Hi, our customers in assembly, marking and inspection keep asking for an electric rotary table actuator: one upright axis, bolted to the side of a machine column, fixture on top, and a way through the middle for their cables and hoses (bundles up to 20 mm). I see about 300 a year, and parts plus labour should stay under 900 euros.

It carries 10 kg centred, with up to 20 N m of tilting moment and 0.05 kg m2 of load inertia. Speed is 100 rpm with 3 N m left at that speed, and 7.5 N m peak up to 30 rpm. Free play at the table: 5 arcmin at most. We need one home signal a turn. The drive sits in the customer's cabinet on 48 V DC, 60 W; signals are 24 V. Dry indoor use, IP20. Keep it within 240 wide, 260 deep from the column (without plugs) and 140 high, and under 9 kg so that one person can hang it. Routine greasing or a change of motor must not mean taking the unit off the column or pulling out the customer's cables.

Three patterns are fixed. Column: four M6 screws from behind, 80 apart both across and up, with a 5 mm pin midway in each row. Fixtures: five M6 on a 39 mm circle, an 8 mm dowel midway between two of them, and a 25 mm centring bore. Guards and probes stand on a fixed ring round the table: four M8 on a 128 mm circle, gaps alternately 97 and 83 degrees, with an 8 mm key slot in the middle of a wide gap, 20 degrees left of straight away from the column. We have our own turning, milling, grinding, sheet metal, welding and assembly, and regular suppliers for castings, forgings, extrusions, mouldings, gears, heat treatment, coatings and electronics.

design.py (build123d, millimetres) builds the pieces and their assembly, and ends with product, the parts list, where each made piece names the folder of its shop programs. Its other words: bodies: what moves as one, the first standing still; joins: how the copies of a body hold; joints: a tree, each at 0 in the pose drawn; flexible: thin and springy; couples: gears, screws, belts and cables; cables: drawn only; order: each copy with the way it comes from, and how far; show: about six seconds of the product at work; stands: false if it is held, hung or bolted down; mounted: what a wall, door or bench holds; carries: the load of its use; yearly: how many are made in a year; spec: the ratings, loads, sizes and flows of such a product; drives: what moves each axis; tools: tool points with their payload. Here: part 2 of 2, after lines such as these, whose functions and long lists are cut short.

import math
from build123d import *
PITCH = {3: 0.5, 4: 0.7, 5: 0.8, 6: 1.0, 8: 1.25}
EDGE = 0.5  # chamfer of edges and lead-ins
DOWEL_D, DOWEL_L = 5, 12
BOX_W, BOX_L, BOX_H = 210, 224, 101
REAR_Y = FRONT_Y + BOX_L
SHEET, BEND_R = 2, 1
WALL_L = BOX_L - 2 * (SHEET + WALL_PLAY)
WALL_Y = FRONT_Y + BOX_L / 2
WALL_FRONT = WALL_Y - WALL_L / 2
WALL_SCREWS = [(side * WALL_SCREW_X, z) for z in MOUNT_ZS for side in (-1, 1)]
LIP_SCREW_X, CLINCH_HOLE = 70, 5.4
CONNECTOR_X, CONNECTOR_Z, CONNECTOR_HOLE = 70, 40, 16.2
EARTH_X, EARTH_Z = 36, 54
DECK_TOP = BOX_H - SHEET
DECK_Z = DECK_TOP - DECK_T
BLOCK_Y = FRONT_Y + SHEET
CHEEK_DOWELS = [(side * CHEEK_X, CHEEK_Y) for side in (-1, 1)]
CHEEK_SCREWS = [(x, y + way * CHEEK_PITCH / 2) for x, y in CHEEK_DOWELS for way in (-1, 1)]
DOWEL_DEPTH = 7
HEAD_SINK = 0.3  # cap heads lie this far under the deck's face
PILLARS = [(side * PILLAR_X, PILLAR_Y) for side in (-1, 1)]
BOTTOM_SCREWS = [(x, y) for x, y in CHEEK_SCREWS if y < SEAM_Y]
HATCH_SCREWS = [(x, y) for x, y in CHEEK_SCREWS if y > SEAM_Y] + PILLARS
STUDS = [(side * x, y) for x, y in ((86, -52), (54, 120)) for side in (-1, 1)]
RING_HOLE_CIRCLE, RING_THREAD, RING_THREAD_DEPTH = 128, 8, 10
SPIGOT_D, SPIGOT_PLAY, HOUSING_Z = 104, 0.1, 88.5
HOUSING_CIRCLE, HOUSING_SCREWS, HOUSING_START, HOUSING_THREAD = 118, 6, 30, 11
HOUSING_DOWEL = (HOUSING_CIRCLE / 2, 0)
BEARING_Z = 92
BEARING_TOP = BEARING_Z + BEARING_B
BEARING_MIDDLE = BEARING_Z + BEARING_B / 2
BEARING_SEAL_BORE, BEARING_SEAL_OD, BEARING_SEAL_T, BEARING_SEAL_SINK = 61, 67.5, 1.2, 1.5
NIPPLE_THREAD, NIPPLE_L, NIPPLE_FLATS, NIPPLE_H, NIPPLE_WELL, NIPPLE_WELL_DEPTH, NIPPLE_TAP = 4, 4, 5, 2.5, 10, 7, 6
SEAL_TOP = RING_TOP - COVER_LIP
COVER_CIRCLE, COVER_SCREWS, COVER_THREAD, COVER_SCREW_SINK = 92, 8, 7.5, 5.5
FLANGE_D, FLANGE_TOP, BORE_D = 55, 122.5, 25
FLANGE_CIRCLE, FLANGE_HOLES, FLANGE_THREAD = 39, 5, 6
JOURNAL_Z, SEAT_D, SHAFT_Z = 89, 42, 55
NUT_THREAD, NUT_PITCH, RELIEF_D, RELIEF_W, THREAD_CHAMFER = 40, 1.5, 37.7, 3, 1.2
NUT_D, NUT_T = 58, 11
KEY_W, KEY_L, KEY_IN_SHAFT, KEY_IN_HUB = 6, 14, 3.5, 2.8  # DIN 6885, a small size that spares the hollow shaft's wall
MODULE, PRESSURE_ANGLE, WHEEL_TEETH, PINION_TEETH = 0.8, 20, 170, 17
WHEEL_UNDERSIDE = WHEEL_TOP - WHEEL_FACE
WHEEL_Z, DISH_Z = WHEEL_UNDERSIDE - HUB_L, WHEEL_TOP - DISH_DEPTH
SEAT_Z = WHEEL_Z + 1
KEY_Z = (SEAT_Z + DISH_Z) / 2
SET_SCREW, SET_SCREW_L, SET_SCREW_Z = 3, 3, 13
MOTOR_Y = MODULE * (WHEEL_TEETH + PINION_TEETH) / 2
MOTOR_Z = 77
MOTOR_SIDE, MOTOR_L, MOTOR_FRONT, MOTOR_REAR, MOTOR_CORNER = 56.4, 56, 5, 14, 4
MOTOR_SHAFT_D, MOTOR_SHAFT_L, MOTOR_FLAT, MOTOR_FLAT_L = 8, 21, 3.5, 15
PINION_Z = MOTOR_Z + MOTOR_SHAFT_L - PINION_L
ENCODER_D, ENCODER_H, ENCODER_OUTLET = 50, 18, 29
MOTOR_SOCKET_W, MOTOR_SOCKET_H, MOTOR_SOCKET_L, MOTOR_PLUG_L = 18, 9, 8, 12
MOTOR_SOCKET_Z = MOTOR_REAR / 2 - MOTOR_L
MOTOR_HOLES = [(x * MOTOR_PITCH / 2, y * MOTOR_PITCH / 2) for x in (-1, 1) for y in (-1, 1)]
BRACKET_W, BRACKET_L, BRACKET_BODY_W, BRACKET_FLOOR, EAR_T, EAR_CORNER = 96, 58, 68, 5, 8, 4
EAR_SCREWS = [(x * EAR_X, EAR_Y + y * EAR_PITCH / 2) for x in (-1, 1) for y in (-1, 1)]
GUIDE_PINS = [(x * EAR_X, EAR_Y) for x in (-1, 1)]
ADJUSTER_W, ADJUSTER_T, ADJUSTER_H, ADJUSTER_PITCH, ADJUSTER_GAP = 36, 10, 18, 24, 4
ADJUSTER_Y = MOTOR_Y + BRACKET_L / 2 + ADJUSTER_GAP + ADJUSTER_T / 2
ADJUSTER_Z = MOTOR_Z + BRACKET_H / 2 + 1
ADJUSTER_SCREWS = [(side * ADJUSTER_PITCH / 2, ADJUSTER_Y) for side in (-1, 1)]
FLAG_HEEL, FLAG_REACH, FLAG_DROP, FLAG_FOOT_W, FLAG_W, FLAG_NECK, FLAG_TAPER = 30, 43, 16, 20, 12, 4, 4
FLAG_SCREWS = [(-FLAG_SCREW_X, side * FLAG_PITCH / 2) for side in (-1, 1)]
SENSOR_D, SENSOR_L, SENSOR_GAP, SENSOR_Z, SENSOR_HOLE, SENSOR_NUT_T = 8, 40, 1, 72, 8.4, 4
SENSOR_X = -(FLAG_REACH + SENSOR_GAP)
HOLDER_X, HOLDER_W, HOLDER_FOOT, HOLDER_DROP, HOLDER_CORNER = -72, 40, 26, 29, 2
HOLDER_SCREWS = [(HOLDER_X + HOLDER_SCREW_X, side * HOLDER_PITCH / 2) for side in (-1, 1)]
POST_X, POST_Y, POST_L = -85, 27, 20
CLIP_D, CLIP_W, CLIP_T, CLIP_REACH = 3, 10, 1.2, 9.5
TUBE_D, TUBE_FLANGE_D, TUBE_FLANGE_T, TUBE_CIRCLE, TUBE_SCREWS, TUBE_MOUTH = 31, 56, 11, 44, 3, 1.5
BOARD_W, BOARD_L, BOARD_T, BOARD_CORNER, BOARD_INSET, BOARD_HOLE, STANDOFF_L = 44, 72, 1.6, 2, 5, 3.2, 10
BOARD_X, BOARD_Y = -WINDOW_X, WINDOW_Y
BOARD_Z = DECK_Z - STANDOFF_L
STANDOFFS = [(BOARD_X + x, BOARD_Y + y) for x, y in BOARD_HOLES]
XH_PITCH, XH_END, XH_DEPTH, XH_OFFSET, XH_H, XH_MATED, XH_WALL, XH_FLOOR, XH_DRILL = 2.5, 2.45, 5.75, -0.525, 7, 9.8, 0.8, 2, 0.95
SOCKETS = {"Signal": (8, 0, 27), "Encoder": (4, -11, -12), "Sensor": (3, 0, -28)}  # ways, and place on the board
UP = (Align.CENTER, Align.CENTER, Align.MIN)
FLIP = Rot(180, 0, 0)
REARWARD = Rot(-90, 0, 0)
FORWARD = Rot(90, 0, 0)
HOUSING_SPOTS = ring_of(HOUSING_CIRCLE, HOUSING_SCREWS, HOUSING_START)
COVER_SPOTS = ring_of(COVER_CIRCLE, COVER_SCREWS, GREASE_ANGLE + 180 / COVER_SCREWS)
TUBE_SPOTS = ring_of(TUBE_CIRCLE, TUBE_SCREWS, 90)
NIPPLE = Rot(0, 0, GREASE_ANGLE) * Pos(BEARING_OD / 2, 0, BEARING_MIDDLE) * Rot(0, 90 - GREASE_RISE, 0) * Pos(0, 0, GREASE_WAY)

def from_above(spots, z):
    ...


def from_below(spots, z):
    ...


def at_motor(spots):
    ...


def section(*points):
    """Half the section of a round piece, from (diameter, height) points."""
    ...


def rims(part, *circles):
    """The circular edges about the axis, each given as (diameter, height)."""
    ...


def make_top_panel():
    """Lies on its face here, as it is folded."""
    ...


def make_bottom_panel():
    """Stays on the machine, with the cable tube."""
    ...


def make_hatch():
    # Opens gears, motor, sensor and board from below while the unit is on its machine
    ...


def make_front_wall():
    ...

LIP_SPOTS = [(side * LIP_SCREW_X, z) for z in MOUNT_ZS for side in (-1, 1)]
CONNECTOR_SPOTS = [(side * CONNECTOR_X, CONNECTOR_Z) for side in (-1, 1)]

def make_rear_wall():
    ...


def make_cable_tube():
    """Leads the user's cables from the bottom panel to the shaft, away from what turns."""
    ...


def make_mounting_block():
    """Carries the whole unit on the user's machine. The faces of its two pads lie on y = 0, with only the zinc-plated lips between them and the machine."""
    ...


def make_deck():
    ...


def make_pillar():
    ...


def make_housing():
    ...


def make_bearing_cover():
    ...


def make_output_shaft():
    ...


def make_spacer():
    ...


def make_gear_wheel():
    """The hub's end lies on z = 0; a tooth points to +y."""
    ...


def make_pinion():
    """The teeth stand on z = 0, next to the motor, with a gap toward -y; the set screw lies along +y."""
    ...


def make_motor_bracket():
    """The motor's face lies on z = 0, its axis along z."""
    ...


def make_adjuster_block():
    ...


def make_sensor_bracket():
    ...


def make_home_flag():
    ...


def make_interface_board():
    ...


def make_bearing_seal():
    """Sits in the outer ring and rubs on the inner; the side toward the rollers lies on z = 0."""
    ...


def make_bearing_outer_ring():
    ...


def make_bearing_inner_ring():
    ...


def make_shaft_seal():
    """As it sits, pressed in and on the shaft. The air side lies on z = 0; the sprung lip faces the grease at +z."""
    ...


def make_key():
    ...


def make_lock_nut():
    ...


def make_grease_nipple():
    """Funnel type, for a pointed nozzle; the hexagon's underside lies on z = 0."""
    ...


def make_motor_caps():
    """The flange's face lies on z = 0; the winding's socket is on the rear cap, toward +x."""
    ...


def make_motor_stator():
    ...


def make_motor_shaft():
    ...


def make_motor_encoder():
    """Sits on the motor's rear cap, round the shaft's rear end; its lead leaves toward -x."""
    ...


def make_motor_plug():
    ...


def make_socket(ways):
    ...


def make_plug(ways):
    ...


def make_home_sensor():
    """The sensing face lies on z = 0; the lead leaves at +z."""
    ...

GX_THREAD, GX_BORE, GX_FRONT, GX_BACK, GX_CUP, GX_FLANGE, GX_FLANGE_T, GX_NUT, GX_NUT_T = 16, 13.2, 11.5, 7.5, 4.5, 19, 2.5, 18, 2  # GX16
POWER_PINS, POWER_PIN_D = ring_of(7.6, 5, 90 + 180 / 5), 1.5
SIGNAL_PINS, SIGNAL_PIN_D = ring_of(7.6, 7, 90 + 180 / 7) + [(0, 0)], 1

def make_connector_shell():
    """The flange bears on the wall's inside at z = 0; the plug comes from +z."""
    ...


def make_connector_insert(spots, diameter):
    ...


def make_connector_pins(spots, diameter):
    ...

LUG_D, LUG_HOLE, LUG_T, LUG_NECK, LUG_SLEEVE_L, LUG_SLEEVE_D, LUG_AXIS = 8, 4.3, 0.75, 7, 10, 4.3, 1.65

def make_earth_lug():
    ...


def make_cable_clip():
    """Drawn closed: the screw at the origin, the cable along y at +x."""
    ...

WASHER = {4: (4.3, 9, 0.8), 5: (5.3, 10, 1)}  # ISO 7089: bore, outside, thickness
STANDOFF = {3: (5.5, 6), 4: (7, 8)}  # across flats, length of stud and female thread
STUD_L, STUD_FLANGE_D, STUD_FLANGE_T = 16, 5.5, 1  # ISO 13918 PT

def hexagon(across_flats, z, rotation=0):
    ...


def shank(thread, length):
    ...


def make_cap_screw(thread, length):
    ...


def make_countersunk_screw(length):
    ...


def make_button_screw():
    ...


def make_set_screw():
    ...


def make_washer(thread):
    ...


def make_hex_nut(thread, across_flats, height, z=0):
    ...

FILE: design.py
def make_flange_nut():
    with BuildPart() as nut:
        revolve(section((0, 0), (10, 0), (10, 0.8), (7, 1.5), (0, 1.5)), Axis.Z)
        extrude(hexagon(7, 0), 4.6)
        Hole(2)
    return nut.part


def make_clinch_nut():
    with BuildPart() as nut:
        revolve(section((4, -0.9), (CLINCH_HOLE, -0.9), (CLINCH_HOLE, 0), (7.9, 0), (7.9, 2), (4, 2)), Axis.Z)
    return nut.part


def make_weld_stud():
    with BuildPart() as stud:
        revolve(section((0, 0), (STUD_FLANGE_D, 0), (STUD_FLANGE_D, STUD_FLANGE_T), (4, STUD_FLANGE_T), (4, STUD_L), (0, STUD_L)), Axis.Z)
        chamfer(rims(stud, (4, STUD_L)), 0.4)
    return stud.part


def make_dowel():
    with BuildPart() as dowel:
        Cylinder(DOWEL_D / 2, DOWEL_L, align=UP)
        chamfer(dowel.edges().filter_by(GeomType.CIRCLE), EDGE)
    return dowel.part


def make_standoff(thread, length):
    across_flats, stud = STANDOFF[thread]
    with BuildPart() as standoff:
        extrude(hexagon(across_flats, 0, 30), length)
        revolve(section(*shank(thread, stud), (thread, 0), (0, 0)), Axis.Z)
        with Locations((0, 0, length)):
            Hole(thread / 2, stud)
    return standoff.part


# ---------------------------------------------------------------- Places

MOTOR = Pos(0, MOTOR_Y, MOTOR_Z)
BOARD = Pos(BOARD_X, BOARD_Y, BOARD_Z) * Rot(0, 180, 0)
SOCKET_AT = {name: BOARD * Pos(x, y, BOARD_T) for name, (ways, x, y) in SOCKETS.items()}
WALL_INSIDE = WALL_Y + WALL_L / 2 - SHEET
SIGNAL, POWER = (Pos(x, WALL_INSIDE, z) * REARWARD for x, z in CONNECTOR_SPOTS)
CUPS_Y = WALL_INSIDE - GX_BACK - GX_CUP
EARTH = Pos(EARTH_X, WALL_INSIDE, EARTH_Z) * FORWARD
POST = Pos(POST_X, POST_Y, DECK_Z) * Rot(0, 180, 0)
CLIP = POST * Pos(0, 0, WASHER[4][2] + POST_L)
LEFTWARD = Rot(0, -90, 0)

if __name__ == "__main__":
    dowel, stud, flange_nut, pillar = make_dowel(), make_weld_stud(), make_flange_nut(), make_pillar()
    button_screw, clinch_nut, washer, standoff = make_button_screw(), make_clinch_nut(), make_washer(5), make_standoff(3, STANDOFF_L)
    tube_screw, bottom_screw = make_countersunk_screw(12), make_countersunk_screw(10)
    connector_shell, connector_nut = make_connector_shell(), make_hex_nut(GX_THREAD, GX_NUT, GX_NUT_T, SHEET)
    sensor_nut, bearing_seal = make_hex_nut(SENSOR_D, 13, SENSOR_NUT_T), make_bearing_seal()
    cap = {size: make_cap_screw(*size) for size in ((3, 6), (4, 8), (4, 10), (4, 12), (4, 20), (4, 25), (5, 12), (5, 16), (5, 25))}
    assembly = Compound(children=[
        Pos(0, BLOCK_Y, SHEET) * make_mounting_block(),  # Mounting block-1
        Pos(0, 0, DECK_Z) * make_deck(),  # Deck-1
        *[place * dowel for place in from_above(CHEEK_DOWELS, DECK_Z - DOWEL_DEPTH)],  # Dowel
        *[place * cap[5, 12] for place in from_above(CHEEK_SCREWS, DECK_TOP - 5 - HEAD_SINK)],  # Deck screw
        *[place * pillar for place in from_above(PILLARS, SHEET)],  # Pillar
        *[place * cap[4, 12] for place in from_above(PILLARS, DECK_TOP - 4 - HEAD_SINK)],  # Pillar screw
        Pos(0, 0, BOX_H) * Rot(0, 180, 0) * make_top_panel(),  # Top panel-1
        *[place * stud for place in from_below(STUDS, DECK_TOP)],  # Weld stud
        *[place * flange_nut for place in from_below(STUDS, DECK_Z)],  # Flange nut
        Location() * make_housing(),  # Housing-1
        Pos(*HOUSING_DOWEL, DECK_TOP + DOWEL_DEPTH - DOWEL_L) * dowel,  # Dowel-3
        *[place * cap[5, 12] for place in from_below(HOUSING_SPOTS, DECK_Z + 5 + HEAD_SINK)],  # Housing screw
        NIPPLE * make_grease_nipple(),  # Grease nipple-1
        Pos(0, 0, BEARING_Z) * make_bearing_outer_ring(),  # Bearing outer ring-1
        Pos(0, 0, BEARING_Z) * make_bearing_inner_ring(),  # Bearing inner ring-1
        *[place * bearing_seal for place in (Pos(0, 0, BEARING_TOP - BEARING_SEAL_SINK), Pos(0, 0, BEARING_Z + BEARING_SEAL_SINK) * FLIP)],  # Bearing seal
        Location() * make_output_shaft(),  # Output shaft-1
        Location() * make_bearing_cover(),  # Bearing cover-1
        Pos(0, 0, SEAL_TOP) * FLIP * make_shaft_seal(),  # Shaft seal-1
        *[place * cap[4, 20] for place in from_below(COVER_SPOTS, HOUSING_Z + COVER_SCREW_SINK)],  # Cover screw
        Pos(0, 0, DISH_Z) * make_spacer(),  # Spacer-1
        Pos(SEAT_D / 2 - KEY_IN_SHAFT, 0, KEY_Z) * Rot(0, 90, 0) * make_key(),  # Key-1
        Pos(0, 0, WHEEL_Z) * make_gear_wheel(),  # Gear wheel-1
        Pos(-FLAG_REACH, 0, WHEEL_UNDERSIDE) * Rot(0, 0, 180) * make_home_flag(),  # Home flag-1
        *[place * cap[3, 6] for place in from_below(FLAG_SCREWS, WHEEL_UNDERSIDE - SHEET)],  # Flag screw
        Pos(0, 0, WHEEL_Z - NUT_T) * make_lock_nut(),  # Lock nut-1
        MOTOR * make_motor_bracket(),  # Motor bracket-1
        MOTOR * make_motor_caps(),  # Motor caps-1
        MOTOR * make_motor_stator(),  # Motor stator-1
        MOTOR * make_motor_shaft(),  # Motor shaft-1
        MOTOR * make_motor_encoder(),  # Motor encoder-1
        MOTOR * make_motor_plug(),  # Motor plug-1
        *[place * cap[4, 10] for place in from_below(at_motor(MOTOR_HOLES), MOTOR_Z - MOTOR_FRONT)],  # Motor screw
        Pos(0, MOTOR_Y, PINION_Z) * make_pinion(),  # Pinion-1
        Pos(0, MOTOR_Y + MOTOR_FLAT + SET_SCREW_L, PINION_Z + SET_SCREW_Z) * REARWARD * make_set_screw(),  # Set screw-1
        *[place * dowel for place in from_above(at_motor(GUIDE_PINS), DECK_Z + DOWEL_DEPTH - DOWEL_L)],  # Guide pin
        *[place * washer for place in from_below(at_motor(EAR_SCREWS), DECK_Z - EAR_T)],  # Bracket washer
        *[place * cap[5, 16] for place in from_below(at_motor(EAR_SCREWS), DECK_Z - EAR_T - WASHER[5][2])],  # Bracket screw
        Pos(0, ADJUSTER_Y, DECK_Z) * make_adjuster_block(),  # Adjuster block-1
        *[place * cap[4, 25] for place in from_below(ADJUSTER_SCREWS, DECK_Z - ADJUSTER_H)],  # Adjuster block screw
        Pos(0, ADJUSTER_Y + ADJUSTER_T / 2, ADJUSTER_Z) * REARWARD * cap[5, 25],  # Adjuster screw-1
        Pos(HOLDER_X, 0, DECK_Z) * make_sensor_bracket(),  # Sensor bracket-1
        *[place * cap[4, 8] for place in from_below(HOLDER_SCREWS, DECK_Z - SHEET)],  # Sensor bracket screw
        Pos(SENSOR_X, 0, SENSOR_Z) * LEFTWARD * make_home_sensor(),  # Home sensor-1
        *[Pos(x, 0, SENSOR_Z) * LEFTWARD * sensor_nut for x in (HOLDER_X - SHEET, HOLDER_X + SENSOR_NUT_T)],  # Sensor nut
        POST * make_washer(4),  # Post washer-1
        POST * Pos(0, 0, WASHER[4][2]) * make_standoff(4, POST_L),  # Clip post-1
        CLIP * make_cable_clip(),  # Cable clip-1
        CLIP * Pos(0, 0, 2 * CLIP_T) * cap[4, 8],  # Clip screw-1
        *[place * standoff for place in from_below(STANDOFFS, DECK_Z)],  # Standoff
        BOARD * make_interface_board(),  # Interface board-1
        *[place * cap[3, 6] for place in from_below(STANDOFFS, BOARD_Z - BOARD_T)],  # Board screw
        SOCKET_AT["Signal"] * make_socket(SOCKETS["Signal"][0]),  # Signal socket-1
        SOCKET_AT["Signal"] * make_plug(SOCKETS["Signal"][0]),  # Signal plug-1
        SOCKET_AT["Encoder"] * make_socket(SOCKETS["Encoder"][0]),  # Encoder socket-1
        SOCKET_AT["Encoder"] * make_plug(SOCKETS["Encoder"][0]),  # Encoder plug-1
        SOCKET_AT["Sensor"] * make_socket(SOCKETS["Sensor"][0]),  # Sensor socket-1
        SOCKET_AT["Sensor"] * make_plug(SOCKETS["Sensor"][0]),  # Sensor plug-1
        Pos(0, WALL_Y, 0) * make_front_wall(),  # Front wall-1
        Pos(0, WALL_Y, 0) * Rot(0, 0, 180) * make_rear_wall(),  # Rear wall-1
        *[Pos(x, WALL_FRONT, z) * FORWARD * bottom_screw for x, z in WALL_SCREWS],  # Wall screw
        *[Pos(x, WALL_INSIDE, z) * FORWARD * clinch_nut for x, z in LIP_SPOTS],  # Clinch nut
        EARTH * stud,  # Earth stud-1
        EARTH * Pos(0, 0, STUD_FLANGE_T) * make_earth_lug(),  # Earth lug-1
        EARTH * Pos(0, 0, STUD_FLANGE_T + LUG_T) * flange_nut,  # Earth nut-1
        POWER * connector_shell,  # Power connector shell-1
        POWER * make_connector_insert(POWER_PINS, POWER_PIN_D),  # Power connector insert-1
        POWER * make_connector_pins(POWER_PINS, POWER_PIN_D),  # Power connector pins-1
        POWER * connector_nut,  # Power connector nut-1
        SIGNAL * connector_shell,  # Signal connector shell-1
        SIGNAL * make_connector_insert(SIGNAL_PINS, SIGNAL_PIN_D),  # Signal connector insert-1
        SIGNAL * make_connector_pins(SIGNAL_PINS, SIGNAL_PIN_D),  # Signal connector pins-1
        SIGNAL * connector_nut,  # Signal connector nut-1
        Location() * make_bottom_panel(),  # Bottom panel-1
        Location() * make_cable_tube(),  # Cable tube-1
        *[place * tube_screw for place in from_below(TUBE_SPOTS, 0)],  # Tube screw
        *[place * bottom_screw for place in from_below(BOTTOM_SCREWS, 0)],  # Bottom screw
        Location() * make_hatch(),  # Hatch-1
        *[place * bottom_screw for place in from_below(HATCH_SCREWS, 0)],  # Hatch screw
        *[Pos(x, REAR_Y, z) * REARWARD * button_screw for x, z in LIP_SPOTS],  # Lip screw
    ])


# ---------------------------------------------------------------- Product

# Torque at the flange = motor x 10 x 95 % less 0.6 N m for seals and bearing. The motor gives 0.4 N m at 1000 rpm: 3.2 N m at the full 100 rpm.
#   The drive limits it to 0.9 N m: 7.9 N m, up to 30 rpm. The teeth then carry 141 N at 590 MPa, and bend the motor's shaft with 1.3 of the 1.5 N m that it is rated for.
#   Even the motor's full 1.2 N m puts only 130 MPa in their roots.
# Load inertia 0.05 kg m2 at most (the payload as a 200 mm disc): 17 times the rotor's, of the 30 times that a closed-loop stepper allows.
RATED_NM, PEAK_NM, PAYLOAD_KG, TILT_NM = 3, 7.5, 10, 20
ABOVE, BELOW, BEHIND, AHEAD, RIGHT, LEFT = [0, 0, 1], [0, 0, -1], [0, 1, 0], [0, -1, 0], [1, 0, 0], [-1, 0, 0]
BLACK_POWDER, BLACK_ZINC, BLACK_ANODISED = "#26262a paint", "#26262a blackened zinc steel", "#26262a anodised aluminium"
MOTOR_NAME = "closed-loop stepper motor NEMA 23, 56 x 74, D shaft 8, 1.2 N m, 2.8 A, with 1000-line encoder 5 V and 4-way plug"
BEARING_NAME = "crossed roller bearing 50 x 80 x 13, split outer ring, sealed on both sides, greased, with grease groove, 20.9 kN"


def made(folder, material, finish):
    return {"folder": folder, "material": material, "finish": finish}


def bought(name, material, finish, grams, *threads):
    return {"bought": name, "material": material, "finish": finish, "grams": grams, "threads": list(threads)}


def male(d, pitch, start, end):
    return {"male": True, "d": d, "pitch": pitch, "from": [0, 0, start], "to": [0, 0, end]}


def female(d, pitch, start, end):
    return {**male(d, pitch, start, end), "male": False}


def copies(name, count):
    return [f"{name}-{k + 1}" for k in range(count)]


def put(names, way, travel):
    return {"put": names if isinstance(names, list) else [names], "from": way, "travel": travel}


def cable(d, finish, *way):
    return {"d": d, "finish": finish, "through": [["base", list(point), heading] for point, heading in way]}


def plug_end(name):
    return tuple((SOCKET_AT[name] * Pos(0, XH_OFFSET, XH_MATED)).position), ABOVE


def from_clip(x, y, z):
    """A place on the sensor's lead, from the middle of the clip's eye."""
    return tuple((CLIP * Pos(CLIP_REACH, 0, CLIP_D / 2 + CLIP_T)).position + (x, y, z))


def standoff_entry(thread, length, grams):
    across_flats, stud = STANDOFF[thread]
    return bought(f"male-female hexagon standoff M{thread} x {length} + {stud}, {across_flats} across flats, brass", "brass", "brass", grams,
                  male(thread, PITCH[thread], 0, -stud), female(thread, PITCH[thread], length, length - stud))


def connector_entries(use, pins, grams):
    name = f"GX aviation connector, 16 mm panel socket, {len(pins)} pins, 125 V, 5 A"
    return {
        f"{use} connector shell": bought(name, "zinc alloy, nickel plated", "nickel", 9.6, male(GX_THREAD, 1, 0, GX_FRONT)),
        f"{use} connector insert": bought(name, "phenolic", "black plastic", 1.2),
        f"{use} connector pins": bought(name, "brass, silver plated", "brass", grams),
        f"{use} connector nut": bought(name, "brass, nickel plated", "nickel", 1.4, female(GX_THREAD, 1, SHEET, SHEET + GX_NUT_T)),
    }


STUD_ENTRY = bought("weld stud M4 x 16, ISO 13918 PT, steel 4.8, copper plated", "mild steel S235", "copper plated steel", 1.35, male(4, 0.7, STUD_FLANGE_T, STUD_L))
NUT_ENTRY = bought("serrated flange nut M4, class 8, zinc plated", "steel, class 8", "zinc steel", 1.46, female(4, 0.7, 0, 4.6))

product = {
    "name": "Hollow-shaft electric rotary table actuator",
    "yearly": 300,
    "pieces": {
        "Top panel": made("top_panel", "steel DC01", BLACK_ZINC),
        "Bottom panel": made("bottom_panel", "steel DC01", BLACK_ZINC),
        "Hatch": made("hatch", "steel DC01", BLACK_ZINC),
        "Front wall": made("front_wall", "steel DC01", BLACK_POWDER),
        "Rear wall": made("rear_wall", "steel DC01", BLACK_POWDER),
        "Mounting block": made("mounting_block", "aluminium 6061-T6", BLACK_ANODISED),
        "Deck": made("deck", "aluminium 6061-T6", "aluminium"),
        "Pillar": made("pillar", "aluminium 6061-T6", "aluminium"),
        "Housing": made("housing", "aluminium 6061-T6", BLACK_ANODISED),
        "Bearing cover": made("bearing_cover", "aluminium 6061-T6", BLACK_ANODISED),
        "Output shaft": {**made("output_shaft", "stainless steel 420", "stainless steel"), "threads": [male(NUT_THREAD, NUT_PITCH, SHAFT_Z, SEAT_Z - RELIEF_W)]},
        "Spacer": made("spacer", "stainless steel 303", "stainless steel"),
        "Gear wheel": made("gear_wheel", "alloy steel 42CrMo4", "blackened steel"),
        "Pinion": made("pinion", "case-hardening steel 16MnCr5", "blackened steel"),
        "Motor bracket": made("motor_bracket", "aluminium 6061-T6", "aluminium"),
        "Adjuster block": made("adjuster_block", "aluminium 6061-T6", "aluminium"),
        "Sensor bracket": made("sensor_bracket", "steel DC01", "zinc steel"),
        "Home flag": made("home_flag", "steel DC01", "zinc steel"),
        "Cable tube": made("cable_tube", "acetal (POM)", "black plastic"),
        "Interface board": made("interface_board", "FR4", "green plastic"),
        "Bearing outer ring": bought(BEARING_NAME, "bearing steel", "ground steel", 156.8),
        "Bearing inner ring": bought(BEARING_NAME, "bearing steel", "ground steel", 113.2),
        "Bearing seal": bought(BEARING_NAME, "rubber NBR", "black rubber", 1.5),
        "Grease nipple": bought("grease nipple M4, funnel type, 5 across flats", "zinc steel", "zinc steel", 0.7, male(NIPPLE_THREAD, PITCH[NIPPLE_THREAD], 0, -NIPPLE_L)),
        "Shaft seal": bought("rotary shaft seal 55 x 72 x 8, type A, nbr", "rubber", "black rubber", 30),
        "Key": bought("parallel key DIN6885 A 6 x 6 x 14, steel C45", "steel C45", "bright steel", 3.6),
        "Lock nut": bought("self-locking slotted shaft nut M40x1.5, 58 x 11", "steel C45", "zinc steel", 105, female(NUT_THREAD, NUT_PITCH, 0, NUT_T)),
        "Motor caps": bought(MOTOR_NAME, "die-cast aluminium", "aluminium", 106),
        "Motor stator": bought(MOTOR_NAME, "laminated steel", "black paint", 585),
        "Motor shaft": bought(MOTOR_NAME, "stainless steel 303", "ground steel", 33),
        "Motor encoder": bought(MOTOR_NAME, "PC", "black plastic", 45),
        "Motor plug": bought(MOTOR_NAME, "PA6", "white plastic", 1.5),
        "Home sensor": bought("inductive proximity sensor M8x1 x 40, flush, 2 mm, PNP, 10 to 30 V", "brass", "nickel", 15, male(SENSOR_D, 1, 0, SENSOR_L)),
        **connector_entries("Power", POWER_PINS, 1.28),
        **connector_entries("Signal", SIGNAL_PINS, 0.91),
        **{f"{name} {half}": bought(f"JST XH connector, {ways} ways, board socket with crimped plug, 3 A", "PA6", "white plastic", 0.1 * ways)
           for name, (ways, x, y) in SOCKETS.items() for half in ("socket", "plug")},
        "Earth lug": bought("insulated ring terminal M4 for 1 mm2 earth wire", "copper, tinned", "tin", 0.64),
        "Cable clip": {**bought("nylon P-clip 3 mm, 10 wide, M4, black", "pa6", "black plastic", 0.5), "flexible": True},
        "Standoff": standoff_entry(3, STANDOFF_L, 2.2),
        "Clip post": standoff_entry(4, POST_L, 7.2),
        "Weld stud": STUD_ENTRY,
        "Earth stud": STUD_ENTRY,
        "Flange nut": NUT_ENTRY,
        "Earth nut": NUT_ENTRY,
        "Dowel": {"bought": "ISO2338 5x12"},
        "Guide pin": {"bought": "ISO2338 5x12"},
        "Clinch nut": {"bought": "CLINCH M4"},
        "Sensor nut": {"bought": "ISO4035 M8x1"},
        "Bracket washer": {"bought": "ISO7089 M5"},
        "Post washer": {"bought": "ISO7089 M4"},
        "Set screw": {"bought": "ISO4026 M3x3"},
        "Board screw": {"bought": "ISO4762 M3x6"},
        "Flag screw": {"bought": "ISO4762 M3x6"},
        "Clip screw": {"bought": "ISO4762 M4x8"},
        "Sensor bracket screw": {"bought": "ISO4762 M4x8"},
        "Motor screw": {"bought": "ISO4762 M4x10"},
        "Pillar screw": {"bought": "ISO4762 M4x12"},
        "Cover screw": {"bought": "ISO4762 M4x20"},
        "Adjuster block screw": {"bought": "ISO4762 M4x25"},
        "Deck screw": {"bought": "ISO4762 M5x12"},
        "Housing screw": {"bought": "ISO4762 M5x12"},
        "Bracket screw": {"bought": "ISO4762 M5x16"},
        "Adjuster screw": {"bought": "ISO4762 M5x25"},
        "Tube screw": {"bought": "ISO10642 M4x12"},
        "Bottom screw": {"bought": "ISO10642 M4x10"},
        "Hatch screw": {"bought": "ISO10642 M4x10"},
        "Wall screw": {"bought": "ISO10642 M4x10"},
        "Lip screw": {"bought": "ISO7380 M4x8"},
    },
    "bodies": {
        "base": ["Mounting block-1"],
        "table": ["Output shaft-1", "Bearing inner ring-1", "Spacer-1", "Key-1", "Gear wheel-1", "Home flag-1", *copies("Flag screw", 2), "Lock nut-1"],
        "rotor": ["Motor shaft-1", "Pinion-1", "Set screw-1"],
    },
    "joins": [
        ["Front wall-1", "Rear wall-1", "weld"],
        ["Earth stud-1", "Rear wall-1", "weld"],
        *[[name, "Top panel-1", "weld"] for name in copies("Weld stud", 4)],
        *[[name, "Rear wall-1", "press"] for name in copies("Clinch nut", 4)],
        *[[name, "Mounting block-1", "press"] for name in copies("Dowel", 2)],
        *[[name, "Deck-1", "press"] for name in copies("Guide pin", 2)],
        ["Dowel-3", "Housing-1", "press"],
        ["Shaft seal-1", "Bearing cover-1", "press"],
        ["Pinion-1", "Motor shaft-1", "glue"],  # retaining compound for 175 C, besides the set screw on the flat
        *[[f"{name} connector insert-1", f"{name} connector shell-1", "press"] for name in ("Power", "Signal")],  # as sold
        *[[f"{name} socket-1", "Interface board-1", "solder"] for name in SOCKETS],
    ],
    # The motor bracket slides 1 mm each way. It is pushed into tight mesh at the wheel's highest spot, drawn back 0.03 by the adjuster screw (a backlash of 0.02 there,
    #   0.04 on average) and locked by four screws; it counts as part of the base
    # The teeth run in tacky EP gear grease, renewed through the hatch every 1000 hours, when the bearing also gets 1 cm3 through its nipple.
    "joints": [
        {"name": "table", "type": "hinge", "on": "base", "moves": "table", "at": [0, 0, BEARING_MIDDLE], "axis": ABOVE},
        {"name": "motor", "type": "hinge", "on": "base", "moves": "rotor", "at": [0, MOTOR_Y, MOTOR_Z], "axis": ABOVE},
    ],
    "couples": [{"follows": "motor", "drive": "table", "between": ["Pinion-1", "Gear wheel-1"], "ratio": -WHEEL_TEETH / PINION_TEETH}],
    "drives": [{"joint": "table", "by": ["Motor stator-1", "Motor shaft-1"], "rated": RATED_NM, "peak": PEAK_NM, "speed": 600, "brake": False}],
    "tools": [{"on": "Output shaft-1", "at": [0, 0, FLANGE_TOP], "payload_kg": PAYLOAD_KG}],
    # Motor rail: 48 V DC from a closed-loop stepper drive in the user's cabinet, through the 5-pin GX16 connector (5 A a pin).
    #   The drive fuses it and limits it to 2.1 A a phase (3 A peak), which is 0.9 N m.
    #   Emergency stop, category 1: the drive brakes the full load from 100 rpm in 0.15 s (45 degrees), and the cabinet's safety relay cuts this rail after 0.3 s.
    #   There is no brake and no fan: the upright axis carries no weight, and without power the motor's detent and the seals hold about 1 N m.
    # Signal rail: 24 V DC, 0.1 A, from the cabinet through the 8-pin GX16 connector to J1 of the interface board, fused there at 0.2 A.
    # Logic rail: 5 V, 0.5 A at most, from the board's converter, for the encoder and the RS-422 line driver.
    # Motor: the outside drive, by the motor lead (4 x 0.75 mm2) from pins 1 to 4 of the power connector to the motor's plug.
    # Earth: both supplies are PELV. Pin 5 of the power connector goes by the earth wire (1 mm2) to the paint-free stud on the rear wall;
    #   the frame is bonded to the user's machine by the four mounting screws.
    # Encoder: J2 (5 V, A, B, 0 V), by the encoder lead; the line driver sends A and B as pairs to the drive through J1 and the signal lead.
    # Home sensor: J3 (24 V, out, 0 V), by the sensor lead; its output reaches the controller through J1 and the signal lead.
    "cables": [
        cable(6, "grey plastic", ((MOTOR_SIDE / 2 + MOTOR_PLUG_L, MOTOR_Y, MOTOR_Z + MOTOR_SOCKET_Z), RIGHT), ((CONNECTOR_X, CUPS_Y, CONNECTOR_Z), BEHIND)),
        cable(2, "green plastic", ((EARTH_X + LUG_NECK + LUG_SLEEVE_L, WALL_INSIDE - STUD_FLANGE_T - LUG_AXIS, EARTH_Z), RIGHT), ((CONNECTOR_X - 6, 120, EARTH_Z + 5), AHEAD),
              ((CONNECTOR_X - 2, 109, EARTH_Z - 2), BELOW), ((CONNECTOR_X, CUPS_Y, CONNECTOR_Z + 3.8), BEHIND)),
        cable(4, "black plastic", ((-ENCODER_OUTLET, MOTOR_Y, MOTOR_Z - MOTOR_L - ENCODER_H / 2), LEFT), plug_end("Encoder")),
        cable(CLIP_D, "black plastic", ((SENSOR_X - SENSOR_L, 0, SENSOR_Z), LEFT), (from_clip(0, -16, 2), BEHIND), (from_clip(0, -CLIP_W / 2, 0), BEHIND), (from_clip(0, CLIP_W / 2, 0), BEHIND),
              (from_clip(-3, 17, -12), BELOW), (from_clip(7, 19, -22), RIGHT), (from_clip(17, 20, -12), ABOVE), plug_end("Sensor")),
        cable(4.5, "grey plastic", ((-CONNECTOR_X, CUPS_Y, CONNECTOR_Z), AHEAD), plug_end("Signal")),
    ],
    "order": [
        {"put": ["Mounting block-1"]},
        put(copies("Dowel", 2), ABOVE, 20),
        {"group": "deck", "steps": [{"put": ["Deck-1"]}, put(copies("Guide pin", 2), BELOW, 20), put(copies("Pillar", 2), BELOW, 20), put(copies("Pillar screw", 2), ABOVE, 20)]},
        put("@deck", ABOVE, 110),
        put(copies("Deck screw", 4), ABOVE, 25),
        {"group": "wall", "steps": [
            {"put": ["Rear wall-1"]}, put(copies("Clinch nut", 4), AHEAD, 10), put("Earth stud-1", AHEAD, 20), put("Front wall-1", ABOVE, 105),
            put(["Power connector shell-1", "Power connector insert-1", "Power connector pins-1"], AHEAD, 20), put("Power connector nut-1", BEHIND, 15),
            put(["Signal connector shell-1", "Signal connector insert-1", "Signal connector pins-1"], AHEAD, 20), put("Signal connector nut-1", BEHIND, 15),
            put("Earth lug-1", AHEAD, 20), put("Earth nut-1", AHEAD, 20)]},
        # The wall rises round the frame clear of the pads, and is then pushed back over them.
        {"put": ["@wall"], "path": [[0, -3, 0], [0, 0, -105]]},
        put(copies("Wall screw", 4), AHEAD, 15),
        {"group": "lid", "steps": [{"put": ["Top panel-1"]}, put(copies("Weld stud", 4), BELOW, 30)]},
        put("@lid", ABOVE, 30),
        {"group": "spindle", "steps": [{"put": ["Output shaft-1"]}, put(["Bearing outer ring-1", "Bearing inner ring-1", *copies("Bearing seal", 2)], BELOW, 60), put("Key-1", RIGHT, 12)]},
        {"group": "cover", "steps": [{"put": ["Bearing cover-1"]}, put("Shaft seal-1", BELOW, 15)]},
        # The cover goes on over a tapered fitting sleeve, which spares the seal's lip.
        {"group": "output unit", "steps": [{"put": ["Housing-1"]}, put("Dowel-3", BELOW, 25), put("Grease nipple-1", list(NIPPLE.z_axis.direction), 15),
                                           put("@spindle", ABOVE, 75), put("@cover", ABOVE, 25), put(copies("Cover screw", COVER_SCREWS), BELOW, 30)]},
        put("@output unit", ABOVE, 60),
        put(copies("Housing screw", HOUSING_SCREWS), BELOW, 25),
        put(copies("Flange nut", 4), BELOW, 20),  # with the top panel's front lip pushed against its pad
        put("Spacer-1", BELOW, 50),
        put("Gear wheel-1", BELOW, 95),
        put("Lock nut-1", BELOW, 20),
        put("Adjuster block-1", BELOW, 20),
        put(copies("Adjuster block screw", 2), BELOW, 30),
        {"group": "motor", "steps": [
            {"put": ["Motor caps-1", "Motor stator-1", "Motor shaft-1", "Motor encoder-1"]},
            put("Pinion-1", ABOVE, 30), put("Set screw-1", BEHIND, 10),  # flush with the shaft's end
            put("Motor bracket-1", ABOVE, 40), put(copies("Motor screw", 4), BELOW, 80)]},
        # The pinion slides into mesh as the motor rises; with hatch and adjuster screw off, the motor comes out that way.
        put("@motor", BELOW, 100),
        put("Adjuster screw-1", BEHIND, 30),
        put(copies("Bracket washer", 4), BELOW, 90),
        put(copies("Bracket screw", 4), BELOW, 25),
        put("Home flag-1", BELOW, 20),
        put(copies("Flag screw", 2), BELOW, 20),
        {"group": "sensor", "steps": [{"put": ["Sensor bracket-1"]}, put("Home sensor-1", LEFT, 45), put("Sensor nut-1", LEFT, 30), put("Sensor nut-2", RIGHT, 20)]},
        put("@sensor", BELOW, 90),
        put(copies("Sensor bracket screw", 2), BELOW, 45),
        put("Post washer-1", BELOW, 10),
        put([*copies("Standoff", 4), "Clip post-1"], BELOW, 15),
        {"group": "board", "steps": [{"put": ["Interface board-1"]}, put([f"{name} socket-1" for name in SOCKETS], BELOW, 15)]},
        put("@board", BELOW, 90),
        put(copies("Board screw", 4), BELOW, 15),
        put("Cable clip-1", BELOW, 10),
        put("Clip screw-1", BELOW, 15),
        put(["Encoder plug-1", "Sensor plug-1"], BELOW, 15),
        put("Motor plug-1", RIGHT, 15),
        put("Signal plug-1", BELOW, 15),
        {"group": "bottom", "steps": [{"put": ["Bottom panel-1"]}, put("Cable tube-1", ABOVE, 30), put(copies("Tube screw", TUBE_SCREWS), BELOW, 15)]},
        put("@bottom", BELOW, 55),
        put(copies("Bottom screw", 2), BELOW, 15),
        put("Hatch-1", BELOW, 30),
        put(copies("Hatch screw", 4), BELOW, 15),
        put(copies("Lip screw", 4), BEHIND, 15),
    ],
    "show": [
        {"move": {"table": 72}, "seconds": 0.8},
        {"move": {"table": 144}, "seconds": 0.8},
        {"move": {"table": 216}, "seconds": 0.8},
        {"move": {"table": 360}, "seconds": 1.6, "steady": True},
        {"move": {"table": 0}, "seconds": 2},
    ],
    "carries": [{"on": ["Output shaft-1"], "newtons": 10 * PAYLOAD_KG}],
    "stands": False,
    "mounted": ["Mounting block-1"],
    "spec": {
        "size": [None, BOX_W, FLANGE_TOP],
        "grams": 7000,
        "volts": 48,
        "watts": 60,
        "ip": 20,
        "mates": [["Output shaft-1", f"PCD {FLANGE_CIRCLE}"], ["Housing-1", f"PCD {RING_HOLE_CIRCLE}"]],
        "loads": [{"joint": "table", "newton_metres": PEAK_NM}, {"on": "Output shaft-1", "newtons": TILT_NM / 0.1, "way": BEHIND, "at": [0, 0, BEARING_MIDDLE + 100]}],
    },
}
